We build surface-treatment machines for repair shops. Our customers want a laser cladding robot cell that rebuilds and hardens worn shafts and rolls in one clamping.

1. Volume 24 cells a year. Works cost at most 180,000 euros each, laser included.
2. Work: shafts up to 3 m long, 400 mm in diameter and 3 t, held on journals of 80 to 200 mm and a 60-degree centre hole. Some carry a fixed flange up to 1,100 mm across. They arrive by overhead crane.
3. Turn the shaft at up to 30 rpm, with its centre of mass up to 40 mm off the axis.
4. The shaft may warm by 80 K on average. It must stay held and free to grow.
5. The nozzle, pointing down, must reach the full length of a 400 mm shaft and return to a point within 0.3 mm.
6. The arm carries 30 kg, centred within 150 mm of a flange to ISO 9409-1-100-6-M8, because other heads will follow.
7. Our contract laser gives 3 kW at 1,070 nm through an 11 mm fibre with a QBH plug (core 0.6 mm, NA 0.1). The fibre may not bend tighter than 100 mm. Beads are 2.5 to 3.5 mm wide. Powder feed is 10 to 100 g/min, carried by argon.
8. Everything at floor level, cables included, fits 6.2 x 3.6 m. Supply is 400 V three-phase, 63 A. The heaviest lift is 5 t.
9. Metal dust must stay out of guideways and gears.
10. Customers' fitters must be able to replace any motor, gear unit, bearing or seal from catalogues.
11. Stop buttons at each working place, and loss of cooling water, must stop beam and drives.

The control cabinet and the laser-safe cabin are ordered separately.

We are a machine builder with casting, plate and machining shops. Our lathe takes pieces up to 300 mm long, and long steel faces can only be ground.

# The design

**What a hot 3 t shaft asks**

A 3 t shaft weighs 29.4 kN, so chuck and centre carry about 15 kN each. On a 60-degree centre that load pushes back with 15 x tan 30 = 8.7 kN. With less thrust than that, the shaft climbs off the centre. Warmed by 80 K, 3 m of steel grows 3,000 x 0.000012 x 80 = 2.9 mm. A centre of mass 40 mm off the axis asks 29.4 x 0.04 = 1.18 kN m of the spindle.

**Where the arm stands**

A portal over the bed would reach everything, but it stands where the crane has to lower the shaft. So the arm stands behind the bed, its first axis 1,220 mm from the shaft's.

Could it stand still? My head holds the nozzle 285 mm off the flange axis. With the head pointing along the shaft, the far end of a 3 m shaft puts the wrist 1,785 mm along and 1,220 mm across. That is 2,162 mm from the first axis, or 1,812 mm from the shoulder, which lies 350 mm out. My links stretch to 850 + 833 = 1,683 mm. Standing still, it would have to turn the head as it goes, or work at the very edge of its reach, and my powder comes from one side only. So it rides a floor track with 2,200 mm of stroke.

The worst point is then beside the jaws, 1,012 mm beyond the end of the stroke. It lies 1,585 mm out, and the wrist at most 1,870 mm. Over a 400 mm shaft the wrist is 443 mm above the shoulder, so the distance is the root of 1,520² + 443², or 1,583 mm. It reaches.

**Bed, headstock and tailstock**

A welded bed would need long T-slots milled, which we can't do, and our own cast bed needs a large pattern for 24 a year. The cost aim decides: I buy a foundry's standard iron floor plate, 5,000 x 1,200 x 210 mm, with three T-slots. With the tailstock right back, 3,421 mm lie between jaws and centre. The centre height of 665 mm leaves 115 mm under the largest flange.

The headstock is a box of welded S235 plate, since a casting would need another pattern. Base and face are ground after welding. A servomotor of 18 N m drives through 35 to 1 and gears of 22 and 60 teeth: 18 x 35 x 60 / 22 = 1,718 N m before losses, rated 1,500. The lathe limit keeps the spindle to 278 mm, so its two taper roller bearings stand only 123 mm apart, centre to centre. With 15 kN in the jaws, 190 mm ahead of the front one, that bearing sees 15 x 313 / 123 = 38 kN. At 30 rpm, bearings of 100 mm bore, rated over 160 kN, accept that, and even 75 kN with the whole shaft's weight in the jaws.

The tailstock is hollow grey iron, because barrel, pedestal and foot make one simple casting. Its quill can't be rigid against a growing shaft. Sixteen disc springs lie behind the feed screw's collar, preloaded to 9 kN, just above the 8.7 kN needed. They give another 3.6 mm by 12 kN. A quill lock would defeat them, and all work here is hot, so there is none. Then only friction in its thread keeps the feed screw from winding back. So a loose pin in the tailstock's cap stands behind a spoke of the handwheel: it stops the wheel turning but lets it slide. Eight holes against five spokes give steps of 9 degrees, so turning the wheel on until the pin slips in takes at most 6 x 9 / 360 = 0.15 mm of the springs' travel.

**The arm and its track**

A bought arm saves castings, but its joints are usually one maker's own units. Need 10 rules it out. I build from catalogue servomotors and cycloidal reducers, with cast links between them. Base and column are ductile iron. Link arm, forearm and wrist housing are A356, since the shoulder has to lift them. At 24 a year sand moulds suit all five, so their outsides have draft, and joints, pads and the column's buffer seats are milled.

The shoulder decides the motors. I estimate 1,990 N m at full stretch with 30 kg, still to be tested. A 20 N m motor behind 160 to 1 gives 3,200 N m before losses, rated 2,450. The elbow holds 30 kg at 1.15 m, 338 N m, and the wrist's estimated 35 kg at 0.83 m, 285 N m. Its motor gives 10 x 125 = 1,250 N m before losses, rated 1,060. With the load's centre 320 mm from the wrist, A4 and A5 see 94 N m against ratings of 166 and 122, and A6 sees 44 N m against 104. A1 lifts nothing and has 18 x 125 = 2,250 N m before losses, rated 1,900, to accelerate with.

The three wrist motors sit behind the elbow, where they partly balance the forearm. Belts, two concentric tubes and a shaft carry their motion forward.

The shoulder's peak of 6,125 N m, taken over guide blocks 390 mm apart, loads each by 7.9 kN. They are rated 78 kN. A rack and pinion drives the carriage: 10 N m x 25 / 0.045 m = 5.6 kN before losses, rated 5 kN. A ground shim sets the mesh. The track is welded from hollow section, and its rail ledges are ground in one plane afterwards.

**Light, powder and hoses**

A 100 mm collimating lens turns the fibre's light into a 20 mm beam, and a 150 mm lens focuses it to 0.9 mm. Fifteen millimetres beyond the focus it is 0.9 + 20 x 15 / 150 = 2.9 mm wide, and there the powder meets it. A ring of powder jets round the beam would work in every direction. The shaft always turns past the nozzle, so one side lance does, with a cheap screwed tip. Two copper mirrors fold the beam; water cools them, the fibre plug and the nozzle.

A grooved disc meters the powder. Its groove holds 6.28 x 32 x 5 x 3.5 = 3,500 mm³, about 16 g, so 10 rpm gives 158 g/min. An encoder holds the speed.

The arm's cables, water, gas and powder run through an energy chain. The fibre hangs over jib saddles that bend it at 100.5 mm, and swings aside for the crane. Along the forearm it lies in a sleeve of links that lock at 100 mm, and a spring of 24 to 84 N takes up the slack. The price is a smaller work space with this head: A1 ±90, A4 ±45, A5 0 to 90 and A6 0 to 120 degrees.

**Building and repairing it**

Level the bed on its six wedge mounts, then bolt down tailstock and headstock, lined up by pins in the middle slot. Anchor the track, and fit rails, carriage, drive and covers. Build the arm outward from its base, threading the harness on the way. Head, jib, cabinets and feeder follow, and the fibre comes last. Each motor comes off by its four screws, except the track's: with the carriage in place, the front rail ledge blocks its way out. The three for the wrist also need a belt or coupling slackened first. Prop the arm before any motor, belt or coupling of A2 to A6 is loosened, since the joint then loses its brake. Bearings and seals have catalogue sizes.

**Check against the brief**

1. Cost: not costed; quotes and our own hours must be added up against 180,000 euros before release. The bought bed, welded headstock and track, and sand castings serve it.
2. Work: sizes met. 3,421 mm for 3 m of length, 115 mm under the flange; the jaws close to 50 mm and stay within the chuck's rim on a 200 mm journal. The live centre is rated for 3 t; the chuck's load rating is still to be confirmed.
3. Turning: met, 1,500 N m against 1,180, and the motor allows 36 rpm against 30.
4. Growth: to be tested. The springs allow 3.6 mm, less 0.15 for the handwheel's pin, against 2.9, but friction in the barrel adds to the thrust. Holding: missed once the centre carries over 9 / tan 30 = 15.6 kN, 53% of the weight, as with a flange near the tailstock. A stronger stack of disc springs is needed, its preload worked out for the worst shaft, with the 1.2 kN that imbalance throws at 30 rpm, and checked against centre, bearings and chuck. The model that follows has neither this stack, nor the sleeve of need 7, nor the wider track of need 10 yet, and all three hold up its release.
5. Reach: met for the arm, 1,583 of 1,683 mm; the nozzle's clearance close to the jaws is to be tested. Repeatability: to be tested.
6. Flange: met, six M8 on a 100 mm circle. Payload: to be tested; the shoulder's load is an estimate.
7. Bead: 2.9 mm by design, to be tested. Beads of 2.5 and 3.5 mm ask 12 and 19.5 mm beyond the focus, with the lance slid in its clamp to suit. Fibre bend: missed in the sleeve. In its 23 mm bore the fibre can lie 6 mm inside the axis and bend at 94 mm, so the links must lock at 106 mm, which isn't in the model yet. Feed rate: met at the top, 158 g/min against 100; 10 g/min asks a steady 0.6 rpm, to be tested. The hopper holds only about 2.5 kg, 25 minutes at 100 g/min.
8. Floor: met, 5.5 x 3.3 m of 6.2 x 3.6. Supply: not shown. I reckon with 28 kW or about 40 A, but the motors alone are rated 29.7 kW, before laser and chiller. The load over a working cycle must be worked out against 63 A. Heaviest lift: the bed, estimated at 3.5 t, to be weighed.
9. Dust: pleated covers, a closed headstock and sealed gear rooms; to be tested.
10. Catalogue repair: met for bearings and seals, missed for the track's motor and gearbox, which can't be drawn out in place. The front beam must move outward with its ledge, how far is to be worked out, and ties, carriage and covers widen with them. Motors and gear units are bought, but their flanges and resolvers are still to be matched to a catalogue. Castings, spindle gears, pinions and rack come from us.
11. Stops: laser, console, headstock and tailstock each have a button in the same stop circuit, and each water circuit has a flow switch; to be tested with the cabinet. The tailstock's button rides with it, since one at the bed's end would be left up to 3.5 m behind. Its cable lies in the middle slot, with 3.2 m to spare under the bed.

The arm's crash stops are tight. I estimate 750 J for a buffer of 800 J at A1, and 840 J for 880 J at A2, without the work of the arm's own weight. While the A2 buffer is squeezed to half, that adds up to 1,990 x 22.5 / 192 = 233 J: 1,073 J, too much. A motor still pushing at its peak would add 6,125 x 22.5 / 192 = 718 J. A3 brings an estimated 160 J, and its load up to (338 + 285) x 17.5 / 160 = 68 J, close to its buffer's 250 J. So I set the drives a monitored limit of half speed for all three joints, and a cut-off that acts before a buffer is met. That leaves 188, 443 and 108 J at the price of slower travel. The A1 stop acts through a loose dog that the blow also tips. All three stops need a test at that limit.

design.py (build123d, millimetres) builds the pieces and their assembly, and ends with product, the parts list, where each made piece names the folder of its shop programs. Its other words: bodies: what moves as one, the first standing still; joins: how the copies of a body hold; joints: a tree, each at 0 in the pose drawn; couples: gears, screws, belts and cables; followers: pushed along until they touch; springs: their two ends; cables: drawn only; order: each copy with the way it comes from, and how far; show: about six seconds of the product at work; stands: false if it is held, hung or bolted down; mounted: what a wall, door or bench holds; pushed: stays until it is moved on; slings: cloth or cord fast to two bodies; carries: the load of its use; yearly: how many are made in a year; spec: the ratings, loads, sizes and flows of such a product; drives: what moves each axis; tools: tool points with their payload. Part 1 of 7:

FILE: design.py
"""Laser cladding cell: a six-axis arm on a floor track behind a T-slotted bed with headstock and tailstock."""

import math
from bisect import bisect
from contextlib import contextmanager
from functools import cache
from itertools import accumulate
from types import SimpleNamespace as Sizes

from build123d import *


# ---------------------------------------------------------------- sizes
# Bed
BED_L, BED_W, BED_H, BED_TOP = 5000, 1200, 210, 280
BED_DECK, BED_WALL, BED_RIB, SLOT_RIB, BED_BAYS = 42, 38, 22, 34, 7  # ribbed underside
SLOT_BEAD = (84, 62, 90)  # the rib swells round each slot: width, depth, and the depth where it runs out
SLOT_PITCH, SLOT_W, SLOT_LIP, SLOT_HEAD, SLOT_DEPTH = 300, 22, 20, 38, 37  # T-slots DIN 650-22 H8, for M20
SLOT_PIN = (12, 18, 14)  # shank, its length, head's height: two under each stock line it up with the middle slot
T_NUT, SLOT_STOP_X = (35, 35, 14), 30  # the head of DIN 508 for this slot
POCKET, POCKET_PITCH, POCKETS, POCKET_Z = (115, 65, 26), 910, 6, 70
LIFT_D, LIFT_X, LIFT_Z = 50, 1240, 128
MOUNT_X, MOUNT_Y = (110, 2240, 4800), 530
CENTRE_H = 665
DRAFT = math.tan(math.radians(1))
STOCK, GRIND_STOCK = 3, 0.5  # on faces that are milled, and on plates and bars too large for the mill, which are ground
TAIL_STOCK = 4  # on the foot, ends and bores of the tailstock's casting

# Tailstock, from the middle of its foot
TAIL_X, TAIL_FOOT, TAIL_BOLT_X, TAIL_PIN_X = 750, (430, 670, 36), 180, 200
BARREL_D, BARREL_REAR, BARREL_FRONT, PEDESTAL_W, TAIL_WALL = 250, -230, 370, 450, 20
QUILL_D, QUILL_L, QUILL_REAR, QUILL_STROKE, QUILL_KEY_X, QUILL_KEY = 160, 430, -50, 150, 280, 16
TAIL_CAP_SEAT, TAIL_CAP_CIRCLE, TAIL_CAP_T = 186, 212, 45
CATCH_PIN, CATCH_CIRCLE, CATCH_DEPTH = (12, 140), 160, 40  # a loose pin in one of eight holes stands behind one of the handwheel's five spokes, in steps of 9 degrees
STOP_BOX, STOP_BOX_AT, STOP_BOX_FLOOR = (80, 72, 55), (-205, -100, 420), 5  # on a milled pad at the pedestal's rear
FEED_D, FEED_LEAD, FEED_JOURNAL, FEED_NUT_D, FEED_NUT_CIRCLE = 36, 6, 25, 50, 76  # Tr 36 x 6
MORSE_D, MORSE_L, MORSE_TAPER = 44.4, 129.5, 1 / 19  # Morse 5
MORSE_SOCKET, EJECT = MORSE_L + 8, 6
FEED_END = QUILL_REAR + QUILL_L - MORSE_L - 0.1  # the screw meets the centre's shank; wound on through EJECT, it pushes the centre out
HANDWHEEL_D, HANDWHEEL_X = 345, -338
# Disc springs in series lie between the screw's collar and its thrust bearing, and the handwheel's nut preloads them to 9 kN. The quill yields to a hot shaft's growth, by 3.6 at 12 kN
DISC_SPRING, STACK_WASHER = Sizes(d=50, bore=25.4, t=3, free=4.1, fitted=3.5, count=16), (25.2, 60, 8)  # DIN 2093 A 50 between two washers DIN 6340

# Headstock
HEAD_X, HEAD_L, HEAD_W, HEAD_H, HEAD_STEP_X, HEAD_STEP_Z = 4380, 550, 590, 910, 105, 425
HEAD_WALL, HEAD_BASE_T, HEAD_FACE_T, HEAD_DRIVE_T, HEAD_COVER_T = 12, 25 - GRIND_STOCK, 25 - GRIND_STOCK, 20, 4  # base and face are ground true after welding
HEAD_BOLT_X, HEAD_PIN_X, HEAD_DRIVE_X, HEAD_DRIVE_H, CLEAT_W = (80, 200, 470), (35, 520), 280, 260, 50
CHUCK_D, CHUCK_T, CHUCK_BORE, CHUCK_SPIGOT, CHUCK_CIRCLE, CHUCK_TURN = 550, 105, 135, 200, 168, 36
JAW_W, JAW_DEPTH, JAW_HIGH, JAW_AT, CHUCK_RECESS = 44, 42, 58, 70, 8
SPINDLE_X, SPINDLE_L = 4357, 278  # the lathe takes 300, so the bearing span is short
SPINDLE_D, SPINDLE_SEAL_D, SPINDLE_THREAD, SPINDLE_KEY = 100, 120, (95, 2), (28, 16, 45)
NOSE_D, NOSE_L, NOSE_SPIGOT, NOSE_SPIGOT_L, NOSE_CIRCLE, NOSE_CAP_T, NOSE_CAP_CIRCLE = 250, 80, 190, 75, 220, 15, 190
GEAR_MODULE, GEAR_TEETH, PINION_TEETH, GEAR_W, GEAR_HUB, BACKLASH = 4, 60, 22, 40, 10, 0.15
GEAR_CENTRES = GEAR_MODULE * (GEAR_TEETH + PINION_TEETH) / 2
SHIELD_T, STOP_STUD = 0.5, 22  # the rear bearing's sealing ring and the stop button's thread

# Track, from the middle of its length and width
TRACK_X, TRACK_Y, TRACK_L, TRACK_W, TRACK_H, TRACK_STROKE = 2090, 1220, 3200, 740, 475, 2200
# At each end of the stroke 230 are left: the switch trips at 210, the buffers meet at 160 and give 20 at most, and the cover's folds go solid at 136.
# Each buffer then bears 12 kN. Its post is screwed onto the ledge behind the rail, so the end plate carries only the cover and the switch
BUFFER_POST, POST_SCREW, SWITCH_POST, SWITCH_L, FOLDS = (90, 70, 115), (30, 20), (40, 115), 95, 40
BEAM, BEAM_CAP_T, TRACK_END_T, TRACK_FOOT, TIE = (80, 350, 8), 12, 10, (160, 860, 25), 80
BEAM_Z, TIE_WALL, TIE_X = 25, 5, (-1450, -485, 485, 1450)
LEDGE_W, LEDGE_T, RAIL_Y, RAIL_Z, RACK_SEAT, TRACK_PIN = 80, 40 - GRIND_STOCK, 240, 276, GRIND_STOCK, 8
RAIL, RAIL_PITCH, RAIL_HOLES, BLOCK, BLOCK_HOLES, BLOCK_X = (45, 38), 105, 29, (140, 86, 70), 60, 195  # size 45
RACK_MODULE, RACK_TEETH, RACK_W, RACK_Z, RACK_PITCH, RACK_HOLES, RACK_SCREW_Z = 3, 300, 30, 235, 300, 10, 16
TRACK_PINION_TEETH = 30
CARRIAGE_X, CARRIAGE, CHEEK_T, DECK_T, SKIRT_Z, SKIRT_T = 30, (530, 570, 29), 5, 10, 380, 3
HANGER, HANGER_Y, HANGER_BOLTS, SHIM_T = (200, 226, 20), 151, (-75, -25, 25, 75), 1.8
PLEAT, BELLOWS_FRAME_T, CHAIN_W, CHAIN_H, CHAIN_Y, CHAIN_LOOP_X, TRAY = 38, 8, 100, 50, 500, -860, (-1560, 480, 140, 10)

# Arm. Link frames: x along the link, y up, z along the A2, A3 and A5 axes toward the link arm's side.
BASE_Z, COLUMN_Z, A2_X, A2_Y, LINK_L, A4_Y, FOREARM_L, FLANGE_X = 375, 490, 350, 325, 850, 145, 820, 170
A1_POSE, A2_POSE, A3_POSE, A5_POSE, A6_POSE = 14, -74, 117, 47, 52
FOOT_D, FOOT_H, FOOT_CIRCLE, FOOT_PIN, BASE_H = 510, 108, 456, 20, 440  # the lower 100 of the foot lie in the carriage
GUARD_D, GUARD_T, GUARD_TOP, GUARD_SCREW_Z, GUARD_SCREW_TURNS, STANDOFF_L = 493, 2, 484, 410, (45, 135), 55
DISC_D, A1_OFFSET, A1_MOTOR_Y, SHOULDER_R, A2_SEAT_Z, A2_MOTOR_Z = 550, 125, 165, 175, 10, -40
COLUMN_PAD, COLUMN_PAD_Z = ((-100, 130), (-60, 130)), 185
LINK_MID, LINK_WALL, A2_HUB_Z, A3_HUB_Z, HUB_T, HUB_RECESS = 185, 14, 65, 115, 33, 6
LINK_PAD, LINK_PAD_Z, LINK_SPARE_PAD, LINK_CREST = ((620, 20), (620, 62)), 262, ((225, -8), (225, 30)), ((955, 0, 24), (976, 0, 14))
HUB_PIN, HUB_PINS = 12, {"A1": (A1_OFFSET, 65), "A2": (42, 0), "A3": (42, 0)}  # radius, angle: a pin clocks the column and each hub on its reducer, that of A1 next to the input
DIAMOND_LAND, DIAMOND_PLAY, DIAMOND_PRESS = 3, 0.08, 0.03  # the foot's second pin and that of A1 bear on two lands only, and leave the distance to the first pin or the spigot free
# Mastering: a pair of reamed holes at each joint takes the two pins of a gauge at A2 = -90, and at 0 on the other axes
GAUGE = (5, 8)
# Hard stops, 2.5 degrees beyond the controller's ranges: a lug meets the face of a polyurethane buffer, which a horn backs.
RANGES, OVERRUN = {"A1": (-185, 185), "A2": (-135, 35), "A3": (-120, 158)}, 2.5
STOPS = {  # in the reducer's frame: the buffers' radius and height; the angles of their faces, the first of which looks anticlockwise; the lug's radii and foot
    "A1": Sizes(r=214, z=26.5, faces=(201, 159), lug=(191, 242, 4)),
    "A2": Sizes(r=192, z=73, faces=(-40.5, 158.5), lug=(120, 220, 57)),
    "A3": Sizes(r=160, z=32.5, faces=(71, 19), lug=(122, 185, 18)),
}
# Diameter, length and stud, and what it takes when squeezed to half. From full speed A1 brings 750 J, A2 840 and A3 160
BUFFERS = {"A1 buffer": (45, 50, 10, "800 J at 90 kN"), "A2 buffer": (50, 45, 12, "880 J at 110 kN"), "A3 buffer": (30, 35, 8, "250 J at 40 kN"),
           "Buffer": (50, 55, 12, "600 N/mm"), "Trolley buffer": (40, 50, 8, "150 N/mm")}
STOP_RINGS = {  # on the reducer's flange: half its angle, its radii, underside, thickness and counterbores; half of the horn, seen from the first buffer's face
    "A1": Sizes(half=82, radii=(158.5, 188), z=-1, t=50, sunk=13, horn=((237, -50), (190, -50), (187, 0))),
    "A3": Sizes(half=98, radii=(89.5, 114), z=20, t=25, sunk=10, horn=((180, -35), (132, -35), (108, -10))),
}
# A1 turns more than once round, so its lug is a dog that trails in a curved slot of the column
DOG_R, DOG_W, DOG_FOOT, DOG_TONGUE, DOG_LANDS, DOG_CAP = 230, 24, 11, 5.5, (11, 31), (34, 7, 12)  # half angles of foot and tongue; the cap's width, half angle and thickness
# Each gear room has one plug to fill and one to drain its fluid grease; the flanges and spigots that close it get liquid gasket
OIL_PLUG, SMALL_OIL_PLUG, MAIN_SEAL_W = (8, 10), (6, 8), 4
ELBOW_R, A3_SEAT_Z, A3_MOTOR_Z, ELBOW_FAR_Z = 124, 65, -25, -145
FOREARM_REAR, FOREARM_FRONT, BULKHEAD_X, GUIDE_PADS, GUIDE_Y, FOREARM_PORTS = -170, 470, -105, (-60, 200, 420), 246, ((255, 80), (70, 160))
MOTOR_PLATE_T, A6_SPACER_L, BELT_CENTRES, A4_MOTOR_TURN, A5_MOTOR_TURN = 10, 60, 115, 234, 170
MOTOR_PLATE_HOLES = ((195, 47), (200, -30), (193, -107), (-23, -107), (-30, -30), (-25, 47))  # y, z
A4_TUBE, A4_RELIEF, A5_TUBE, A6_SHAFT_D = (35, 4), 34, (20, 3), 12
CIRCLIP = Sizes(t=1.75, wide=4.4, lug=6.4, hole=2.5, gap=7.3, groove=49.5, slot=1.85)  # DIN 472 for a bore of 47
A4_BEARING_X = BULKHEAD_X + 6  # the A4 tube's bearing lies between this circlip and a shoulder of the bulkhead
A4_BELT_X, A5_BELT_X, BELT_W, BELT_PITCH, PULLEY_W, REAR_TEETH, WRIST_TEETH = -151, -169, 15, 5, 17, 32, 24
PULLEY_FLANGE, MITRE_SCREW_Z, COUPLING, COUPLING_SCREW_Z, SHAFT_BUSH_L = 0.8, 31, (34, 38), (10, 29), 15
ROLLER_D, ROLLER_THROW, BELT_T = 32, 4.5, 1.8  # an eccentric roller on the back of each belt takes up about 2 of its length either way
WRIST_REAR, WRIST_FORK_X, WRIST_HALF, WRIST_GAP, WRIST_R, WRIST_REAR_R = -316, -105, 70, 57, 70, 66
A5_CROSS_X, A6_CROSS_X, GEAR_ROOM_D, GEAR_ROOM_FLOOR, WRIST_PLUG = -235, -155, 76, -298, (80, 10)
PLUG_FACE_X, PLUG_FLANGE, PLUG_CIRCLE, TUBE_SEAL, CROSS_SEAL = WRIST_FORK_X - 2, (104, 6), 92, (20, 28, 6), (15, 24, 7)
BELTS = {"Motor belt": (REAR_TEETH, BELT_CENTRES, 18), "A5 belt": (WRIST_TEETH, -A5_CROSS_X, 12), "A6 belt": (WRIST_TEETH, -A6_CROSS_X, 15)}  # teeth, centres, angle at the roller
MITRE_TEETH, MITRE_TOE, MITRE_HEEL, MITRE_BACK = 30, 22, 28.5, 36  # module 2
CARTRIDGE_D, CARTRIDGE_Z, CARTRIDGE_TOP, CARTRIDGE_FLANGE, CARTRIDGE_CIRCLE, WRIST_PULLEY_Z = 65, 37, 78, 88, 76, 84
COVER_H, COVER_RIM, COVER_ROOF = 38, 13, 5
SWING_R, SWING_L, SWING_BORE, SWING_FLOOR, TRUNNION_D = 55, 114, 66, 32, 63
TOOL_D, TOOL_CIRCLE, TOOL_PILOT, TOOL_PIN = 125, 100, 63, 8  # ISO 9409-1-100-6-M8
GUIDE_BAR, GUIDE_FROM, GUIDE_CLAMPS, GUIDE_TUBE, GUIDE_RISE, HOSE_POST_H = (570, 40, 12), -310, (-290, 10, 240), (42.4, 2.6), 48, 115
EYE_D, EYE_BORE, EYE_R = 64, 52, 40  # of the post, which lets the sleeve through aslant
# From the guide tube to a clamp on the mast, fibre and hoses lie in a sleeve of links that lock at the fibre's least radius. A spring in the tube draws it back
FIBRE_BEND, SLEEVE_OD, RETRACT, COLLAR, SEAT_L = 100, 28, (-300, 350), (36.7, 25), 15
RETURN_SPRING = Sizes(wire=2.1, d=35, coils=60, free=1100, fitted=545)  # 0.093 N/mm: from 24 to 84 N

# Cladding head, from the tool flange: z away from the flange, x toward the nozzle
BRACKET_T, MAST_X, MAST, MAST_TOP, MAST_END = 25, 135, (30, 50), -520, 195
MAST_CAP, LINE_CLAMP_AT, LINE_CLAMP, RELIEF = (75, 4), (265, -445), (60, 20, 47, 1.5), (44, 26)  # the clamp's x and z; its width, thickness, overhang and slit; its rubber
OPTICS, OPTICS_Z, BEAM_IN_X, BEAM_OUT_X, BEAM_BORE, PORT_CIRCLE = (165, 70, 80), 70, 205, 285, 40, 58
PORT_D, PORT_T, LENS_CELL, WINDOW_CELL, CUSHION, OPTIC_TUBE_D = 68, 10, (45, 6), (32, 4), 1.5, 48
FOCUS_L, NOZZLE_L, NOZZLE_CIRCLE, LANCE_D, LANCE_WALL, LANCE_Z = 70, 75, 40, 6, 1.5, 175
# A 0.6 fibre of NA 0.1 gives a beam of 20. It is 5.8 wide in the nozzle's throat, and 2.9 where the powder meets it, 15 beyond the focus
LENSES = {"Collimating lens": 100, "Focusing lens": 150}  # focal lengths
QBH_END, QBH_SHOULDER, QBH_FLANGE_T, QBH_D = 13, 55, 6, 15.5  # the QBH receiver, from its seat: the fibre's end, the plug's shoulder; its flange and bore
COLLIMATOR_L = LENS_CELL[1] // 2 + LENSES["Collimating lens"] - QBH_END
MIRROR_PIN, MAST_TRENCH = 4, 5  # a pin clocks each mirror; the bracket lies in a trench across the mast

# Jib
JIB_X, JIB_Y, JIB_FOOT, POST, POST_TOP, SLEEVE_D, SLEEVE_L, SLEEVE_FLAT, PIVOT_D = 280, 1120, (330, 330, 15), (90, 5), 1965, 110, 200, 45, 50
BOOM, BOOM_L, BOOM_Z, C_RAIL, C_RAIL_SCREWS, TROLLEY_X, TROLLEY_L = (50, 3), 1730, 2150, (40, 30, 2), (170, 450, 800, 1300, 1650), (560, 1150), 80
GUSSET = (120, 125, 55, 12)  # its length, its heights at both ends, and thickness
SADDLE_R, SADDLE_RIM, SADDLE_W, SADDLE_ANGLE, SADDLE_Z, SADDLE_TURNS = 95, 32, 72, 100, -242, (22, 0)  # each saddle swivels on its trolley

# Laser source, chiller and powder feeder, from their front corner on the floor
SOURCE_AT, SOURCE = (4195, 1000), (900, 710, 1555)
CHILLER_AT, CHILLER = (3890, 1750), (860, 620, 1600)
FEEDER_AT, FEEDER, FEEDER_T, FEEDER_PLATE_T, APRON = (4640, 675), (220, 300, 924), 2, 6, (90, 45, 760)
DISC_CASE, METER_DISC, DISC_SQUARE, HOPPER, GAS_VALVE = (160, 25), (84, 10), 7, (90, 5, 150), (160, 36, 30)
DISC_ROOM_D, DISC_FLOOR, DISC_GAP, DISC_SEAL, DISC_LID_T, HOPPER_SEAT = 121, 12, 0.5, (10, 19, 7), 20, 4
# Grooves: radius, width, depth. The disc's holds 3.5 cm3, or 16 g of powder, a turn; what is spilt falls into the sump
GROOVE, SUMP, LID_GROOVE, HOPPER_GROOVE = (32, 5, 3.5), (50, 20, 8), (64.5, 4, 2.3), (42.5, 2.6, 1.5)
SHOE, SHOE_NOSE, SHOE_CUSHION, POWDER_WAY = (16, 8), (4.8, GROOVE[2] - 0.1, 5), 1.75, 4.5  # the nose: diameter, height, distance from the bore
CONE_THROAT, CONE_ANGLE, HOPPER_ROD, HOPPER_ROD_Y, CAP_T = 16, 30, (6, 185), 33, 16

# The harness runs in two strands, each through a gland of its own and through holes of its own in box, deck and base
RESOLVER_BOX, BOARD, BOARD_RISE, HARNESS_GLAND, HARNESS_HOLE, HARNESS_X, HARNESS_CORE = (180, 180, 85), (140, 100, 1.6), 12, 50, 50, (-35, 35), 64
BOARD_POSTS = [Pos(x, y) for x in (-64, 0, 64) for y in (-44, 44)]
CONTROLLER_PLUG, RESOLVER_PLUGS = (64, 26), [(x, y) for y in (36, -36) for x in (-42, -17, 17, 42)]  # A1 to A6, track, one spare

# Bought drives
RESOLVER_RATING = "4 Vrms at 8 kHz, transformation ratio 0.5"  # the same in every motor
MOTOR = {
    "Large motor": Sizes(f=150, l=230, t=16, pilot=110, circle=165, m=10, d=24, shaft=50, kg=18, rating="6.6 kW, 18 N m at 3500 rpm"),
    "Shoulder motor": Sizes(f=190, l=220, t=18, pilot=180, circle=215, m=12, d=24, shaft=50, kg=26, rating="7.3 kW, 20 N m at 3500 rpm"),  # flange IEC 60072 FF215
    "Medium motor": Sizes(f=130, l=210, t=14, pilot=110, circle=145, m=8, d=22, shaft=50, kg=11.5, rating="3.1 kW, 10 N m at 3000 rpm"),
    "Wrist motor": Sizes(f=90, l=150, t=11, pilot=70, circle=100, m=6, d=19, shaft=40, kg=4.5, rating="1 kW, 2.6 N m at 3600 rpm"),
}
REDUCER = {
    "A1": Sizes(od=370, t=25, circle=340, n=12, m=12, body=315, rear=55, out=55, outd=292, ocircle=180, on=8, om=12, through=True, bore=70, ratio=125, kg=58),
    "A2": Sizes(od=300, t=25, circle=272, n=12, m=12, body=240, rear=25, out=61, outd=210, ocircle=140, on=12, om=12, through=False, bore=40, ratio=160, kg=29),
    "A3": Sizes(od=224, t=20, circle=200, n=12, m=8, body=175, rear=25, out=56, outd=150, ocircle=120, on=12, om=10, through=False, bore=36, ratio=125, kg=14),
    "A4": Sizes(od=156, t=12, circle=140, n=8, m=6, body=120, rear=25, out=38, outd=98, ocircle=60, on=8, om=8, through=False, bore=24, ratio=80, kg=5),
    "A5": Sizes(od=110, t=8, circle=98, n=12, m=4, body=86, rear=4, out=36, outd=68, ocircle=50, on=8, om=6, through=True, bore=20, ratio=80, kg=1.8),
    "A6": Sizes(od=110, t=8, circle=98, n=12, m=4, body=86, rear=4, out=36, outd=68, ocircle=50, on=8, om=6, through=False, bore=20, ratio=50, kg=1.8),
}
REDUCER_CAM = {"A2": (46, 5, 25), "A3": (42, 5, 25), "A4": (50, -12, 0), "A5": (26, 8, 18), "A6": (26, 8, 18)}  # diameter, from, to
# A1, A4 and A5 have no gear room behind them, so each is one in itself: a second lip seal closes its rear, and others its input
SEALED = {  # the input's seal, and each one's seat: height, and whether its lip looks up; the ports: angle, height, thread in the flange or bore under the casting's plug
    "A1": Sizes(seal=(24, 35, 7), seats=((48, False),), ports=((270, 12.5, 8), (0, -24, 5))),
    "A4": Sizes(seal=(44, 52, 4), seats=((-25, True), (1, False)), ports=((90, 6, 6), (270, 6, 6))),
    "A5": Sizes(seal=(20, 28, 4), seats=((-4, True),), ports=((60, 14, 3), (300, 14, 3))),
}
GEARBOX = {
    "Track": Sizes(f=140, l=140, circle=165, m=10, pilot=110, d=32, shaft=57, key=(10, 3, 24), motor="Medium motor", ratio=25, kg=14, kind="planetary gearbox"),
    "Spindle": Sizes(f=200, l=190, circle=240, m=12, pilot=130, d=50, shaft=92, key=(14, 3.5, 40), motor="Large motor", ratio=35, kg=36, kind="right-angle planetary gearbox"),
}
BEARING = {"6000": (10, 26, 8), "6001": (12, 28, 8), "6803": (17, 26, 5), "6804": (20, 32, 7), "6807": (35, 47, 7), "6813": (65, 85, 10), "32020": (100, 150, 32)}
THRUST = (25, 42, 11)  # 51105
PITCH = {3: 0.5, 4: 0.7, 5: 0.8, 6: 1, 8: 1.25, 10: 1.5, 12: 1.75, 16: 2, 20: 2.5}
TAP_DRILL = {3: 2.5, 4: 3.3, 5: 4.2, 6: 5, 8: 6.8, 10: 8.5, 12: 10.2, 16: 14, 20: 17.5}
CLEAR = {3: 3.4, 4: 4.5, 5: 5.5, 6: 6.6, 8: 9, 10: 11, 12: 13.5, 16: 17.5, 20: 22}
SOCKET_HEAD = {3: (5.5, 2.5), 4: (7, 3), 5: (8.5, 4), 6: (10, 5), 8: (13, 6), 10: (16, 8), 12: (18, 10), 16: (24, 14), 20: (30, 17)}
WASHER = {10: (20, 2), 12: (24, 2.5)}
LINK_SCREWS = {"Shoulder hub screw": (12, 50), "Elbow hub screw": (10, 45)}
BUTTON_HEAD = {4: (7.6, 2.2, 2.5), 5: (9.5, 2.75, 3), 6: (10.5, 3.3, 4), 8: (14, 4.4, 5)}
RING_PRESS, SLIP = 0.02, 0.02  # interference of a bearing's ring; play of a hub on its flat
PILOT_PLAY = 0.12  # in seats that are too large for the boring head, and are milled

# ---------------------------------------------------------------- features
ON = (Align.CENTER, Align.CENTER, Align.MIN)
UNDER = (Align.CENTER, Align.CENTER, Align.MAX)
TO_X, TO_NX, TO_Y, TO_NY, FLIP = Rot(0, 90, 0), Rot(0, -90, 0), Rot(-90, 0, 0), Rot(90, 0, 0), Rot(180, 0, 0)


def polar(r, degrees):
    return r * math.cos(math.radians(degrees)), r * math.sin(math.radians(degrees))


def ring(n, circle, z=0, at=Location(), start=None):
    """Places on a bolt circle; their z is the way the screws come from."""
    start = 180 / n if start is None else start
    return [at * Pos(*polar(circle / 2, start + 360 * k / n), z) for k in range(n)]


def corners(x, y, z=0, at=Location()):
    return [at * Pos(i * x, j * y, z) for i in (-1, 1) for j in (-1, 1)]


def outline(points, plane=Plane.XY):
    return plane * Face(Wire.make_polygon([(*p, 0) for p in points]))


def profile(points):
    """Half section (r, z) of a round piece."""
    return outline(points, Plane.XZ)


def broken(points, c=0.5):
    """A half section with a lead-in chamfer on every square outside corner."""
    turn = math.copysign(1, sum(a[0] * b[1] - b[0] * a[1] for a, b in zip(points, points[1:] + points[:1])))
    out = []
    for a, p, b in zip(points[-1:] + points[:-1], points, points[1:] + points[:1]):
        u, v = Vector(a) - Vector(p), Vector(b) - Vector(p)
        square = p[0] > 0 and abs(u.dot(v)) < 1e-6 and min(u.length, v.length) > 2.2 * c and turn * v.cross(u).Z > 0
        out += [tuple(Vector(p) + w.normalized() * c)[:2] for w in (u, v)] if square else [p]
    return out


def hull(circles, z=0, less=0):
    """The outline stretched round circles (x, y, r), listed anticlockwise; one with a negative r presses into it from outside."""
    circles = [(x, y, r - less) for x, y, r in circles]
    normals = [math.atan2(b[1] - a[1], b[0] - a[0]) - math.acos((a[2] - b[2]) / math.dist(a[:2], b[:2])) for a, b in zip(circles, circles[1:] + circles[:1])]
    on = lambda c, t: (c[0] + c[2] * math.cos(t), c[1] + c[2] * math.sin(t), z)
    edges = []
    for k, c in enumerate(circles):
        t0, t1 = normals[k - 1], normals[k]
        edges.append(Edge.make_three_point_arc(on(c, t0), on(c, t0 + (t1 - t0) % math.copysign(math.tau, c[2]) / 2), on(c, t1)))
        edges.append(Edge.make_line(on(c, t1), on(circles[(k + 1) % len(circles)], t1)))
    return Face(Wire(edges))


def drafted(circles, *levels, slope=DRAFT):
    """A cast prism: widest at the level nearest z = 0, and narrower away from it."""
    widest = min(levels, key=abs)
    return Solid.make_loft([hull(circles, z, slope * abs(z - widest)).outer_wire() for z in levels], ruled=True)


def roof(x0, x1, size=2000):
    """What lies between two end faces that have draft on both sides of z = 0."""
    d = DRAFT * size
    return Solid.extrude(outline([(x0, 0), (x0 + d, -size), (x1 - d, -size), (x1, 0), (x1 - d, size), (x0 + d, size)], Plane.XZ.offset(-size)), (0, -2 * size, 0))


def cut(places, tool):
    with Locations(*places):
        add(tool, mode=Mode.SUBTRACT)


def drill(places, d, depth, above=0):
    """Plain holes, from each place along its -z."""
    cut(places, Solid.make_cylinder(d / 2, depth + above, Plane.XY.offset(-depth)))


def pointed(places, d, depth):
    """Blind holes that end in the drill's point."""
    cut(places, Solid.revolve(profile([(0, 0), (d / 2, 0), (d / 2, -depth), (0, -depth - 0.3 * d)]), 360, Axis.Z))


def tap(places, m, depth, above=0):
    """Blind threads; the tap drill goes three pitches deeper and ends in its point."""
    r, end = TAP_DRILL[m] / 2, depth + 3 * PITCH[m]
    cut(places, Solid.revolve(profile([(0, above), (m / 2, above), (m / 2, -depth), (r, -depth), (r, -end), (0, -end - 0.6 * r)]), 360, Axis.Z))


def tap_through(places, m, depth, wall, above=0):
    """Threads for a plug, nipple or fitting; the tap drill goes on through the wall."""
    drill(places, m, depth, above)
    drill(places, TAP_DRILL[m], wall)


def ream(places, d, depth, above=0):
    """Blind holes for pins; the drill, 0.3 smaller, goes 0.5 deeper and ends in its point."""
    r, end = d / 2 - 0.15, depth + 0.5
    cut(places, Solid.revolve(profile([(0, above), (d / 2, above), (d / 2, -depth), (r, -depth), (r, -end), (0, -end - 0.6 * r)]), 360, Axis.Z))


def seat_of(number):
    """Diameter and depth of a housing's seat for a ball bearing; the smallest bear only half the interference."""
    _, od, w = BEARING[number]
    return od - (RING_PRESS if od > 26 else RING_PRESS / 2), w


def flat_of(d):
    """How far a shaft's driving flat lies from its axis."""
    return d / 2 - (1 if d < 20 else 1.5)


def d_shape(d, z=0):
    """Section of a bore that slides onto a shaft and its flat."""
    r, x = (d + SLIP) / 2, flat_of(d) + SLIP / 2
    y = math.sqrt(r * r - x * x)
    return Face(Wire([Edge.make_three_point_arc((x, y, z), (-r, 0, z), (x, -y, z)), Edge.make_line((x, -y, z), (x, y, z))]))


def mill_flat(d, z0, z1):
    cut([Pos(flat_of(d), -d / 2, z0)], Solid.make_box(d, d, z1 - z0))


def gear_outline(module, teeth, z=0):
    """Involute teeth, 20 degrees, the first one on +x, with the root fillet that the hob's round tip leaves."""
    pitch, pressure, step, nose = module * teeth / 2, math.radians(20), math.tau / teeth, 0.33 * module
    base, tip, deep = pitch * math.cos(pressure), pitch + module, 1.25 * module - nose
    involute = lambda r: math.tan(a := math.acos(min(base / r, 1))) - a
    half = lambda r: (math.pi * module / 2 - BACKLASH) / (2 * pitch) + involute(pitch) - involute(r)
    land = math.pi * module / 4 + BACKLASH / 2 - deep * math.tan(pressure) - nose / math.cos(pressure)
    root = []
    for normal in map(math.radians, (90, 70, 50, 35, 26, 20)):
        roll = deep / math.tan(normal)
        x, y = pitch - deep - nose * math.sin(normal), roll + nose * math.cos(normal)
        root.append((math.hypot(x, y), step / 2 - math.atan2(y, x) + (roll - land) / pitch))
    flank = [root[-1], *((r := root[-1][0] + (tip - root[-1][0]) * (k / 4) ** 1.5, half(r)) for k in range(1, 5))]
    at = lambda r, t: (r * math.cos(t), r * math.sin(t), z)
    arc = lambda r, t0, t1: Edge.make_three_point_arc(at(r, t0), at(r, (t0 + t1) / 2), at(r, t1))
    edges = []
    for t in (step * k for k in range(teeth)):
        edges += [Edge.make_spline([at(r, t + side * turn) for r, turn in curve]) for side in (-1, 1) for curve in (root, flank)]
        edges += [arc(tip, t - half(tip), t + half(tip)), arc(root[0][0], t + root[0][1], t + step - root[0][1])]
    return Face(Wire(edges))


def folded(points, t, plane=Plane.XY):
    """Section of a sheet with square bends: points run anticlockwise along its outer face; the inside radius is t."""
    ways = [(Vector(b) - Vector(a)).normalized() for a, b in zip(points, points[1:])]
    lefts = [Vector(-w.Y, w.X) * t for w in ways]
    inner = [tuple(Vector(p) + n)[:2] for p, n in zip(points, [lefts[0], *(a + b for a, b in zip(lefts, lefts[1:])), lefts[-1]])]
    face = outline([*points, *inner[::-1]])
    for bends, r in ((points[1:-1], 2 * t), (inner[1:-1], t)):
        face = face.fillet_2d(r, [v for v in face.vertices() if any(math.dist((v.X, v.Y), p) < 1e-6 for p in bends)])
    return plane * face


# Sculpted castings are lofted through rows (x, y0, y1, z0, z1, fullness, parting).
def section(x, y0, y1, z0, z1, n, mid, slope, side):
    """The outline across X at x: y0 to y1 wide at height mid, z0 to z1 high. n: 2 an ellipse, 3 full, 6 nearly square; (above, below) if they differ. Both halves lean in from mid by slope, the draft."""
    y, half, edges = (y0 + y1) / 2, (y1 - y0) / 2, []
    for high, power in zip((z1 - mid, z0 - mid), n if isinstance(n, tuple) else (n, n)):
        if abs(high) < 1e-6:
            edges.append(Edge.make_line((x, y1, mid), (x, y0, mid)))
            continue
        lean = min(slope * abs(high), 0.6 * half)
        turns = [k * math.pi / 400 for k in range(401)]
        rise = [abs(math.sin(t)) ** (2 / power) if 0 < k < 400 else 0 for k, t in enumerate(turns)]
        fine = [Vector(x, y + (half - lean * r) * math.copysign(abs(math.cos(t)) ** (2 / power), math.cos(t)), mid + high * r) for t, r in zip(turns, rise)]
        run = [0, *accumulate((b - a).length for a, b in zip(fine, fine[1:]))]
        spots = [(bisect(run, s := run[-1] * k / 12) - 1, s) for k in range(1, 12)]
        points = [fine[0], *(fine[i] + (fine[i + 1] - fine[i]) * ((s - run[i]) / (run[i + 1] - run[i])) for i, s in spots), fine[-1]]
        ways = [Vector(0, -lean, way * high).normalized() * (run[-1] / 12) for way in (1, -1)]
        edges.append(Edge.make_spline(points, ways, parameters=list(range(13)), scale=False))
    return Wire([edges[side < 0], Edge.make_line((x, y0, mid), (x, y1, mid))] if side else edges)


def rounded(s, depth, how):
    """Rows that close the end s over depth: a "dome", a barrel about "y" or "z" (which narrows at its tip, for draft), or "flat" with an edge of that radius."""
    x, y0, y1, z0, z1, n, mid = s
    y, out = (y0 + y1) / 2, []
    for f in (0.12, 0.2, 0.3, 0.4, 0.5, 0.6, 0.7, 0.8, 0.87, 0.93, 0.97, 0.99, 1):
        fy, fz = {"dome": (f, f), "y": (1, f), "z": (f, 1 - (1 - f) ** 4 * 1.3), "flat": (1, 1)}[how]
        edge = abs(depth) * (1 - f) * (how == "flat")
        out.append((x + depth * (1 - math.sqrt(1 - f * f)), y + (y0 - y) * fy + edge, y + (y1 - y) * fy - edge, mid + (z0 - mid) * fz + edge, mid + (z1 - mid) * fz - edge, n, mid))
    return out


def even(rows):
    """Rows at even steps, on curves that pass through the given ones and never overshoot them: a loft through uneven sections bulges."""
    flat = [(*r[:5], *(r[5] if isinstance(r[5], tuple) else (r[5], r[5])), r[6]) for r in rows]
    steps = [math.hypot(b[0] - a[0], max(abs(v - u) for u, v in zip(a[1:5], b[1:5]))) for a, b in zip(flat, flat[1:])]
    rates = [[(v - u) / h for u, v in zip(a, b)] for a, b, h in zip(flat, flat[1:], steps)]
    slopes = [rates[0], *([2 * p * q / (p + q) if p * q > 0 else 0 for p, q in zip(a, b)] for a, b in zip(rates, rates[1:])), rates[-1]]
    out, count = [], min(max(round(sum(steps) / 15), 20), 40)
    for i in range(count):
        s, k = i * sum(steps) / (count - 1), 0
        while k < len(steps) - 1 and s > steps[k]:
            s, k = s - steps[k], k + 1
        t, h = s / steps[k], steps[k]
        r = [(1 + 2 * t) * (1 - t) ** 2 * a + t * (1 - t) ** 2 * h * p + t * t * (3 - 2 * t) * b + t * t * (t - 1) * h * q for a, b, p, q in zip(flat[k], flat[k + 1], slopes[k], slopes[k + 1])]
        out.append((*r[:5], (r[5], r[6]), r[7]))
    return out


def laid(rows, wall, start, end, past):
    rows = [(*r[:5], r[5] if len(r) > 5 else 2.5, r[6] if len(r) > 6 else (r[3] + r[4]) / 2) for r in rows]
    if wall:
        slope = lambda k, i: (rows[min(k + 1, len(rows) - 1)][i] - rows[max(k - 1, 0)][i]) / (rows[min(k + 1, len(rows) - 1)][0] - rows[max(k - 1, 0)][0])
        rows = [(r[0], *(r[i] + wall * math.hypot(1, slope(k, i)) * (1 if i % 2 else -1) for i in range(1, 5)), *r[5:]) for k, r in enumerate(rows)]
    for way, how in ((1, start), (-1, end)):
        first, rest = (rows[0], rows[1:]) if way > 0 else (rows[-1], rows[-2::-1])
        first = (first[0] + way * (wall if how else -past * bool(wall)), *first[1:])
        rows = ((rounded(first, way * max(how[0] - wall, 1), how[1]) if how else [first]) + rest)[::way]
    return even(rows)


def sculpted(rows, wall=0.0, start=None, end=None, side=0, past=1.0, draft=1.5, at=Plane.XY):
    """A smooth solid along X through rows (x, y0, y1, z0, z1, n, mid); n and mid may be left off; mid = z0 (a flat bottom) is for solid bodies with square or dome ends only.
    start, end: (depth, "dome", "y", "z" or "flat") closes that end inside the first or last x, round or with an edge radius, and the next row lies further in than depth; None cuts it square and leaves it open.
    With wall: the room inside, which runs past an open end. side: 1 or -1 gives only what lies above or below mid; a room then reaches 1 past it, so that a half shell is the one less the other. at: where X, Y and Z lie."""
    rows = [(*r[:6], r[6] - side * bool(wall)) for r in laid(rows, wall, start, end, past)]
    near = [(rows[max(k - 1, 0)], rows[min(k + 1, len(rows) - 1)]) for k in range(len(rows))]
    steep = [min(math.hypot(1, max(abs(b[1] - a[1]), abs(b[2] - a[2])) / (b[0] - a[0])), 4) for a, b in near]
    return Solid.make_loft([at * section(*r, math.tan(math.radians(draft)) * s, side) for r, s in zip(rows, steep)])


# ---------------------------------------------------------------- standard parts and bought units
@cache
def make_socket_screw(m, length):
    head, key = SOCKET_HEAD[m]
    lead = min(0.6, 0.12 * m)
    with BuildPart() as part:
        revolve(profile([(0, -length), (m / 2 - lead, -length), (m / 2, lead - length), (m / 2, 0), (head / 2, 0), (head / 2, 0.9 * m), (0.45 * head, m), (0, m)]), Axis.Z)
        with BuildSketch(Plane.XY.offset(m)):
            RegularPolygon(key / 2, 6, major_radius=False)
        extrude(amount=-0.55 * m, mode=Mode.SUBTRACT)
    return part.part


@cache
def make_washer_screw(m, length):
    """Its captive washer stands on z = 0, and spreads the preload on an aluminium hub."""
    od, t = WASHER[m]
    with BuildPart() as part:
        Cylinder(od / 2, t, align=ON)
        with Locations((0, 0, t)):
            add(make_socket_screw(m, length))
    return part.part


@cache
def make_button_screw(m, length):
    head, high, key = BUTTON_HEAD[m]
    with BuildPart() as part:
        revolve(profile([(0, -length), (m / 2 - 0.5, -length), (m / 2, 0.5 - length), (m / 2, 0), (head / 2, 0), (head / 2, 0.15 * high), (0.44 * head, 0.5 * high), (0.31 * head, high), (0, high)]), Axis.Z)
        with BuildSketch(Plane.XY.offset(high)):
            RegularPolygon(key / 2, 6, major_radius=False)
        extrude(amount=-0.6 * high, mode=Mode.SUBTRACT)
    return part.part


@cache
def make_set_screw(m, length):
    with BuildPart() as part:
        revolve(profile([(0, -length), (m / 2 - 0.6, -length), (m / 2, 0.6 - length), (m / 2, 0), (0, 0)]), Axis.Z)
        with BuildSketch():
            RegularPolygon(m / 4, 6, major_radius=False)
        extrude(amount=-0.45 * m, mode=Mode.SUBTRACT)
    return part.part


@cache
def make_stud(m, length):
    with BuildPart() as part:
        revolve(profile(broken([(0, -length), (m / 2, -length), (m / 2, 0), (0, 0)])), Axis.Z)
    return part.part


@cache
def make_washer(bore, od, t):
    with BuildPart() as part:
        Cylinder(od / 2, t, align=ON)
        Cylinder(bore / 2, t, align=ON, mode=Mode.SUBTRACT)
    return part.part


@cache
def make_lip_seal(shaft, od, w):
    """Its lip is drawn as it stands before the shaft spreads it, and points to -z."""
    r, seat = shaft / 2, od / 2
    with BuildPart() as part:
        revolve(profile([(seat + 0.04, 0), (seat + 0.04, w), (r + 1, w), (r - 0.8, w - 2.6), (r + 0.3, w - 3.6), (r + 1.8, w - 1.2), (seat - 1.2, w - 1.2), (seat - 1.2, 0)]), Axis.Z)
    return part.part


@cache
def make_o_ring(bore, cord):
    with BuildPart() as part:
        Torus((bore + cord) / 2, cord / 2)
    return part.part


@cache
def make_grommet(hole, bore, length, collar):
    """A rubber sleeve from z = 0 down; in sheet it has a collar on top."""
    r = hole / 2 + 0.3
    with BuildPart() as part:
        revolve(profile([(bore / 2, -length), (r, -length), (r, 0), *([(r + collar, 0), (r + collar, 2), (bore / 2, 2)] if collar else [(bore / 2, 0)])]), Axis.Z)
    return part.part


@cache
def make_pin(d, length):
    with BuildPart() as part:
        revolve(profile(broken([(0, 0), (d / 2, 0), (d / 2, length), (0, length)])), Axis.Z)
    return part.part


@cache
def make_diamond_pin(d, length):
    """Its lower half is pressed in; the upper half is ground away but for two lands, which look along y."""
    r, head, half = (d + DIAMOND_PRESS) / 2, (d - DIAMOND_PLAY) / 2, length / 2
    with BuildPart() as part:
        revolve(profile(broken([(0, 0), (r, 0), (r, half), (head, half), (head, length), (0, length)])), Axis.Z)
        edge = math.sqrt(head ** 2 - (DIAMOND_LAND / 2) ** 2)
        flank = outline([(DIAMOND_LAND / 2, -edge), (d, -edge), (d, edge), (DIAMOND_LAND / 2, edge), (0.7 * r, 0)], Plane.XY.offset(half))
        cut([Rot(0, 0, turn) for turn in (0, 180)], Solid.extrude(flank, (0, 0, half)))
    return part.part


@cache
def make_bearing_ring(number, outer):
    bore, od, w = BEARING[number]
    wall = (od - bore) / 2
    race = bore / 2 + 0.32 * wall
    lean = 0.18 * wall * (number == "32020")  # taper rollers ride with the inner ring
    r0, r1, c = race + 2.5 * lean, race + 0.5 * lean, 1 if lean else 0.3
    with BuildPart() as part:
        revolve(profile([(r0 + 0.03, 0), (od / 2 - c, 0), (od / 2, c), (od / 2, w - c), (od / 2 - c, w), (r1 + 0.03, w)] if outer
                        else [(bore / 2, c), (bore / 2 + c, 0), (r0, 0), (r1, w), (bore / 2 + c, w), (bore / 2, w - c)]), Axis.Z)
    return part.part

@cache
def make_circlip():
    """As it lies in its groove, with its gap at +x."""
    s, r = CIRCLIP, CIRCLIP.groove / 2
    with BuildPart() as part:
        with BuildSketch():
            Circle(r)
            Circle(r - s.wide, mode=Mode.SUBTRACT)
            eye = r - s.lug / 2 - 0.5
            with Locations(*[polar(eye, side * math.degrees(math.asin((s.gap + s.lug) / 2 / eye))) for side in (-1, 1)]):
                Circle(s.lug / 2 - 0.5)
                Circle(s.hole / 2, mode=Mode.SUBTRACT)
            Rectangle(r, s.gap, align=(Align.MIN, Align.CENTER), mode=Mode.SUBTRACT)
        extrude(amount=s.t)
    return part.part


def pilot(d, length):
    """A spigot on z = 0 for a seat of diameter d, with its lead-in."""
    r = d / 2 - 0.02
    return Solid.revolve(profile([(0, 0), (r, 0), (r, length - 1), (r - 1, length), (0, length)]), 360, Axis.Z)


def motor_holes(size, z=0, at=Location()):
    return ring(4, MOTOR[size].circle, z, at)


@cache
def make_motor_case(size):
    """The mounting face is z = 0; the shaft points to +z and the plugs to +y."""
    s = MOTOR[size]
    room, seat = 0.4 * s.f, s.d
    with BuildPart() as part:
        with BuildSketch():
            RectangleRounded(s.f, s.f, 0.1 * s.f)
        extrude(amount=-0.82 * s.l)
        with BuildSketch():
            RectangleRounded(0.88 * s.f, 0.88 * s.f, 0.2 * s.f)
        extrude(amount=-s.l)
        add(pilot(s.pilot, 4))
        with Locations(*[Pos(x * s.f, 0.42 * s.f, -0.8 * s.l) * TO_Y for x in (-0.16, 0.16)]):
            Cylinder(0.11 * s.f, 0.26 * s.f, align=ON)  # power and resolver plugs
        relief = s.circle / 8 ** 0.5 - SOCKET_HEAD[s.m][0] / 2 - 1.5
        cut([Rot(0, 0, 90 * k) * Pos(relief, relief, -s.t - s.l) for k in range(4)], Solid.make_box(s.f, s.f, s.l))
        drill(motor_holes(size), CLEAR[s.m], s.t)
        revolve(profile([(0, 4), (s.d / 2 + 0.1, 4), (s.d / 2 + 0.1, -2), (seat, -2), (seat, -16), (room, -16), (room, -0.6 * s.l), (seat, -0.6 * s.l), (seat, -0.6 * s.l - 12),
                         (room - 4, -0.6 * s.l - 12), (room - 4, 6 - s.l), (0, 6 - s.l)]), Axis.Z, mode=Mode.SUBTRACT)
    return part.part


@cache
def make_motor_stator(size):
    s = MOTOR[size]
    with BuildPart() as part:
        revolve(profile([(0.24 * s.f, -24), (0.4 * s.f, -24), (0.4 * s.f, 8 - 0.6 * s.l), (0.24 * s.f, 8 - 0.6 * s.l)]), Axis.Z)
    return part.part


@cache
def make_motor_rotor(size):
    s = MOTOR[size]
    core, end = 0.24 * s.f - 0.8, 8 - 0.6 * s.l
    with BuildPart() as part:
        revolve(profile(broken([(0, s.shaft), (s.d / 2, s.shaft), (s.d / 2, -24), (core, -24), (core, end), (s.d / 2, end), (s.d / 2, 10 - s.l), (0, 10 - s.l)])), Axis.Z)
        mill_flat(s.d, 6, s.shaft)
    return part.part


def make_motor_bearing(size):
    return make_washer(MOTOR[size].d + 0.06, 2 * MOTOR[size].d, 12)


def make_motor_brake(size):
    return make_washer(MOTOR[size].d + 0.2, 0.8 * MOTOR[size].f - 8, 0.14 * MOTOR[size].l)


def make_motor_resolver(size):
    return make_washer(MOTOR[size].d + 0.6, 0.8 * MOTOR[size].f - 8, 0.07 * MOTOR[size].l)


def case_holes(axis, z=0, at=Location()):
    return ring(REDUCER[axis].n, REDUCER[axis].circle, z, at)


def output_holes(axis, z=0, at=Location()):
    return ring(REDUCER[axis].on, REDUCER[axis].ocircle, z, at)


def hub_pin_at(axis, z=0):
    return Pos(*polar(*HUB_PINS[axis]), z)


def reducer_race(axis):
    """Outside diameter and width of a reducer's main bearings."""
    s = REDUCER[axis]
    return round(s.outd + 0.6 * (s.body - s.outd)), round((s.out + s.rear) / 5)


def rear_race(axis):
    """Height of a reducer's rear bearing."""
    return MAIN_SEAL_W * (axis in SEALED) - REDUCER[axis].rear


def grease_ports(axis, r):
    return [Rot(0, 0, turn) * Pos(r, 0, z) * TO_X for turn, z, _ in SEALED[axis].ports]


def flange_ports(axis):
    """The ports that have their plug in the reducer's own flange, each with its thread."""
    return [(at, m) for at, (*_, m) in zip(grease_ports(axis, REDUCER[axis].od / 2), SEALED[axis].ports) if m >= SMALL_OIL_PLUG[0]] if axis in SEALED else []


def input_at(axis, z=0):
    return Pos(0, A1_OFFSET * (axis == "A1"), z)


@cache
def make_reducer_case(axis):
    """The flange lies on z = 0, its spigot below; the output looks up."""
    s, (race, w) = REDUCER[axis], reducer_race(axis)
    r, front, rear = s.body / 2 - 0.02, s.out - 8, rear_race(axis) + w
    with BuildPart() as part:
        revolve(profile([(race / 2, -s.rear), (r - 1, -s.rear), (r, 1 - s.rear), (r, 0), (s.od / 2, 0), (s.od / 2, s.t), (r, s.t), (r, front - 1), (r - 1, front), (race / 2, front), (race / 2, front - MAIN_SEAL_W - w),
                         (s.outd / 2 + 1, front - MAIN_SEAL_W - w), (s.outd / 2 + 1, rear), (race / 2, rear)]), Axis.Z)
        drill(case_holes(axis, s.t), CLEAR[s.m], s.t)
        if axis in SEALED:
            for at, (*_, d) in zip(grease_ports(axis, s.od / 2), SEALED[axis].ports):
                drill([at], TAP_DRILL[d] if d >= SMALL_OIL_PLUG[0] else d, (s.od - s.outd) / 2)
            for at, m in flange_ports(axis):
                drill([at], m, 1.5 * m)
    return part.part


def make_reducer_bearing(axis):
    return make_washer(REDUCER[axis].outd + 0.02, *reducer_race(axis))


def make_reducer_seal(axis):
    return make_lip_seal(REDUCER[axis].outd, reducer_race(axis)[0], MAIN_SEAL_W)


@cache
def make_reducer_output(axis):
    s = REDUCER[axis]
    with BuildPart() as part:
        revolve(profile(broken([(s.bore / 2 + 0.03, -s.rear), (s.outd / 2 - 0.02, -s.rear), (s.outd / 2 - 0.02, s.out), (s.bore / 2 + 0.03, s.out)])), Axis.Z)
        if s.through:
            drill(output_holes(axis, s.out), CLEAR[s.om], s.out + s.rear)
            drill(output_holes(axis, s.om + 3 - s.rear), SOCKET_HEAD[s.om][0] + 1, s.om + 3)
        else:
            drill(output_holes(axis, s.out), s.om, 2.2 * s.om)
        if axis == "A1":
            drill([input_at(axis, s.out)], 24.06, 62)
            drill([input_at(axis, 30.03)], 34.06, 20.06)
        if axis == "A4":
            drill([Pos(0, 0, 5)], 44.06, 5 + s.rear)
        if axis == "A5":
            with Locations((0, 0, s.out)):
                Cylinder(s.bore / 2 + 1, 6, align=UNDER)  # its bore is blind
        if axis in SEALED:
            _, od, w = SEALED[axis].seal
            drill([input_at(axis, z + w) for z, _ in SEALED[axis].seats], od, w)
        if axis in HUB_PINS:
            drill([hub_pin_at(axis, s.out)], HUB_PIN, 16)
        if axis in REDUCER_CAM:
            d, z0, z1 = REDUCER_CAM[axis]
            drill([Pos(0, 0, z1 + 0.03)], d + 0.06, z1 - z0 + 0.06)
    return part.part


@cache
def make_reducer_input(axis):
    s = REDUCER[axis]
    with BuildPart() as part:
        if axis == "A1":
            top = s.out + A1_MOTOR_Y - 13
            revolve(profile([(0, -5), (12, -5), (12, 10), (17, 10), (17, 30), (12, 30), (12, top - 60), (19, top - 55), (19, top), (0, top)]), Axis.Z)
            extrude(d_shape(MOTOR["Large motor"].d, top), -46, mode=Mode.SUBTRACT)
        elif axis in ("A2", "A3"):
            end, motor = (A2_MOTOR_Z - A2_SEAT_Z + 8, "Shoulder motor") if axis == "A2" else (A3_MOTOR_Z - A3_SEAT_Z + 8, "Medium motor")
            revolve(profile([(0, end), (s.bore / 2, end), (s.bore / 2, 35), (0, 35)]), Axis.Z)
            extrude(d_shape(MOTOR[motor].d, end), 46, mode=Mode.SUBTRACT)
        elif axis == "A4":
            revolve(profile([(12, -45), (22, -45), (22, 4), (12, 4)]), Axis.Z)
            extrude(d_shape(A4_RELIEF, -45), 30, mode=Mode.SUBTRACT)
            add(cone((0, 0), A4_RELIEF / 2 + 1.5, -45, -41, 1), mode=Mode.SUBTRACT)
        else:
            end = CARTRIDGE_TOP - WRIST_PULLEY_Z - PULLEY_W if axis == "A5" else MITRE_TOE - SWING_L
            revolve(profile([(0, end), (A6_SHAFT_D / 2, end), (A6_SHAFT_D / 2, -6), (s.bore / 2, -6), (s.bore / 2, 26), (0, 26)]), Axis.Z)
            mill_flat(A6_SHAFT_D, end, end + PULLEY_W)
        if axis in REDUCER_CAM:
            d, z0, z1 = REDUCER_CAM[axis]
            with Locations((0, 0, z0)):
                add(make_washer(d - 8, d, z1 - z0))
    return part.part


def gearbox_inlet(axis):
    """The face that takes the motor; its z points the way the motor's shaft does."""
    s = GEARBOX[axis]
    return Pos(0, 0, -s.l) if axis == "Track" else Pos(0, -85, -105) * TO_Y


@cache
def make_gearbox_case(axis):
    s, inlet = GEARBOX[axis], gearbox_inlet(axis)
    motor = MOTOR[s.motor]
    with BuildPart() as part:
        with BuildSketch():
            RectangleRounded(s.f, s.f, 12)
        extrude(amount=-15)
        add(pilot(s.pilot, 8))
        Cylinder(0.44 * s.f - 4, s.l, align=UNDER)
        with Locations(inlet):
            Box(motor.f, motor.f, 45, align=ON)
        drill(ring(4, s.circle), CLEAR[s.m], 15)
        drill([Pos(0, 0, 8)], s.d + 0.06, 18)
        drill([Pos(0, 0, -10)], 90, 50)
        drill([inlet * FLIP], motor.pilot, 5)
        drill([inlet * FLIP], 44.06, 110)
        drill([inlet * Pos(0, 0, 30.03)], 54.06, 12.06)
        drill([Pos(0, 0, -10)], 44.06, 110)
        drill(motor_holes(s.motor, 0, inlet * FLIP), motor.m, 24)
    return part.part


@cache
def make_gearbox_output(axis):
    s = GEARBOX[axis]
    with BuildPart() as part:
        nose = [(21, -59), (21, end := -59.95 if axis == "Track" else -82.95), (0, end)]
        shoulder = s.shaft - (29 if axis == "Track" else GEAR_W + 3)
        revolve(profile([*nose[::-1], (44.9, -59), (44.9, -10.1), (s.d / 2, -10.1), (s.d / 2, 9), (s.d / 2 + 6, 9), (s.d / 2 + 6, shoulder), (s.d / 2 - 0.01, shoulder), (s.d / 2 - 0.01, s.shaft), (0, s.shaft)]), Axis.Z)
        with Locations((s.d / 2 - 2, 0, s.shaft - 2)):
            Box(4 + 2 * s.key[1], s.key[0] - 0.02, s.key[2], align=UNDER)  # key DIN 6885, fitted
        drill([Pos(0, 0, s.shaft)], 12, 28)
    return part.part


@cache
def make_gearbox_input(axis):
    with BuildPart() as part:
        with Locations((0, 0, 8)):
            Cylinder(22, 72 if axis == "Track" else 100, align=ON)
        with Locations((0, 0, 30)):
            Cylinder(27, 12, align=UNDER)  # its bearing
        extrude(d_shape(MOTOR[GEARBOX[axis].motor].d, 8), 46, mode=Mode.SUBTRACT)
    return part.part


def on_flat(d, z):
    """Where the tip of a hub's set screw bears on the shaft's flat."""
    return Pos(flat_of(d), 0, z) * TO_X


def pulley_screws(bore, hub):
    return [on_flat(bore, z) for z in ((7 - hub, 4) if hub else (PULLEY_W / 2,))]


def pulley_r(teeth):
    return teeth * BELT_PITCH / math.tau - 0.57  # HTD 5M


@cache
def make_pulley(teeth, bore, hub, flange_z):
    """Of the two pulleys of a belt, one has its flange at the front and one at the back."""
    with BuildPart() as part:
        with BuildSketch():
            Circle(pulley_r(teeth))
            with PolarLocations(pulley_r(teeth) - 0.6, teeth):
                Circle(1.55, mode=Mode.SUBTRACT)
        extrude(amount=PULLEY_W)
        if hub:
            Cylinder(17, hub, align=UNDER)
        with Locations((0, 0, flange_z)):
            Cylinder(pulley_r(teeth) + 3.5, PULLEY_FLANGE, align=ON)
        drill(pulley_screws(bore, hub), 4, 1, 25)
        extrude(d_shape(bore, -hub), PULLEY_W + hub, dir=(0, 0, 1), mode=Mode.SUBTRACT)
    return part.part


def roller_at(teeth, centres, angle):
    """The roller's centre, where it bends the belt in by angle on either side."""
    x, y = polar(pulley_r(teeth) + BELT_T + ROLLER_D / 2, 90 - angle)
    return centres / 2, y - (centres / 2 - x) * math.tan(math.radians(angle))


def belt_length(teeth, centres, angle):
    r, a = pulley_r(teeth) + BELT_T + ROLLER_D / 2, math.radians(angle)
    return round(teeth * BELT_PITCH + centres + 2 * r * a + (centres - 2 * r * math.sin(a)) / math.cos(a))


def roller_pivot(belt):
    return Pos(*roller_at(*BELTS[belt])) * Pos(-ROLLER_THROW, 0)


@cache
def make_belt(teeth, centres, angle):
    r = pulley_r(teeth) + BELT_T
    wheels = [(0, 0, r), (centres, 0, r), (*roller_at(teeth, centres, angle), -ROLLER_D / 2 - 0.02)]
    with BuildPart() as part:
        extrude(hull(wheels, 1), BELT_W, dir=(0, 0, 1))
        extrude(hull(wheels, 1, BELT_T - 0.02), BELT_W, dir=(0, 0, 1), mode=Mode.SUBTRACT)
    return part.part


TENSIONER_STUD = MOTOR_PLATE_T + 9


@cache
def make_tensioner(rise, stud):
    """It turns about z and stands on z = 0; a nut on its stud, or a screw through it, clamps it."""
    with BuildPart() as part:
        with BuildSketch():
            with Locations((ROLLER_THROW, 0)):
                RegularPolygon(11, 6, major_radius=False)
        extrude(amount=rise)
        with Locations((ROLLER_THROW, 0, rise)):
            Cylinder(ROLLER_D / 2, PULLEY_W, align=ON)
        if stud:
            Cylinder(4, TENSIONER_STUD, align=UNDER)
            with BuildSketch(Plane.XY.offset(-TENSIONER_STUD)):
                RegularPolygon(2, 6, major_radius=False)
            extrude(amount=4, mode=Mode.SUBTRACT)
        else:
            counterbore([Pos(0, 0, rise + PULLEY_W)], 6, rise + PULLEY_W, 7)
    return part.part


@cache
def make_mitre_gear(bore):
    """The pitch cone's apex is the origin; a tooth lies on +x."""
    flank = ((41.6, 3.5), (43.4, 3.35), (45, 2.8), (46.4, 2), (47.6, 1.1))  # cone angle, half the tooth's angle
    tooth = [(c, -h) for c, h in flank] + [(c, h) for c, h in flank[::-1]]
    star = lambda z: Wire.make_polygon([(*polar(z * math.tan(math.radians(c)), h + 360 * k / MITRE_TEETH), z) for k in range(MITRE_TEETH) for c, h in tooth])
    with BuildPart() as part:
        add(Solid.make_loft([star(MITRE_TOE), star(MITRE_HEEL)], ruled=True))
        with Locations((0, 0, MITRE_HEEL)):
            Cylinder(17, MITRE_BACK - MITRE_HEEL, align=ON)
        extrude(d_shape(bore, MITRE_TOE), MITRE_BACK - MITRE_TOE, mode=Mode.SUBTRACT)
        drill([on_flat(bore, MITRE_SCREW_Z)], 4, 1, 13)
    return part.part


COUPLING_SCREWS = [on_flat(d, z) for d, z in zip((MOTOR["Wrist motor"].d, A6_SHAFT_D), COUPLING_SCREW_Z)]


@cache
def make_shaft_coupling():
    with BuildPart() as part:
        Cylinder(COUPLING[0] / 2, COUPLING[1], align=ON)
        extrude(d_shape(MOTOR["Wrist motor"].d, 0), COUPLING[1] / 2, mode=Mode.SUBTRACT)
        extrude(d_shape(A6_SHAFT_D, COUPLING[1] / 2 + 2), COUPLING[1], mode=Mode.SUBTRACT)
        drill(COUPLING_SCREWS, 4, 1, 13)
    return part.part


MOUNT_H, MOUNT_SLOPE, MOUNT_BOLT_Z = BED_TOP - BED_H, 0.08, 46


@cache
def make_mount_shoe():
    """Levelling mount; its bolt's head looks to -y."""
    with BuildPart() as part:
        with BuildSketch():
            RectangleRounded(135, 240, 10)
        extrude(amount=12)
        extrude(outline([(-100, 12), (115, 12), (115, 32), (-100, 32 - 215 * MOUNT_SLOPE)], Plane.YZ), 52, both=True)
        with BuildSketch(Plane.XZ.offset(98)):
            with Locations((0, 12)):
                Circle(55)
                Rectangle(120, 60, align=(Align.CENTER, Align.MAX), mode=Mode.SUBTRACT)
        extrude(amount=20)
        drill([Pos(0, -118, MOUNT_BOLT_Z) * TO_NY], 17, 20)
    return part.part


@cache
def make_mount_wedge():
    with BuildPart() as part:
        extrude(outline([(-60, 32 - 175 * MOUNT_SLOPE), (105, 32 - 10 * MOUNT_SLOPE), (105, MOUNT_H), (-60, MOUNT_H)], Plane.YZ), 50, both=True)
        drill([Pos(0, -60, MOUNT_BOLT_Z) * TO_NY], 16, 80)
    return part.part


@cache
def make_mount_bolt():
    with BuildPart() as part:
        with BuildSketch():
            RegularPolygon(12, 6, major_radius=False)
        extrude(amount=12)
        Cylinder(8, 110, align=UNDER)
    return part.part
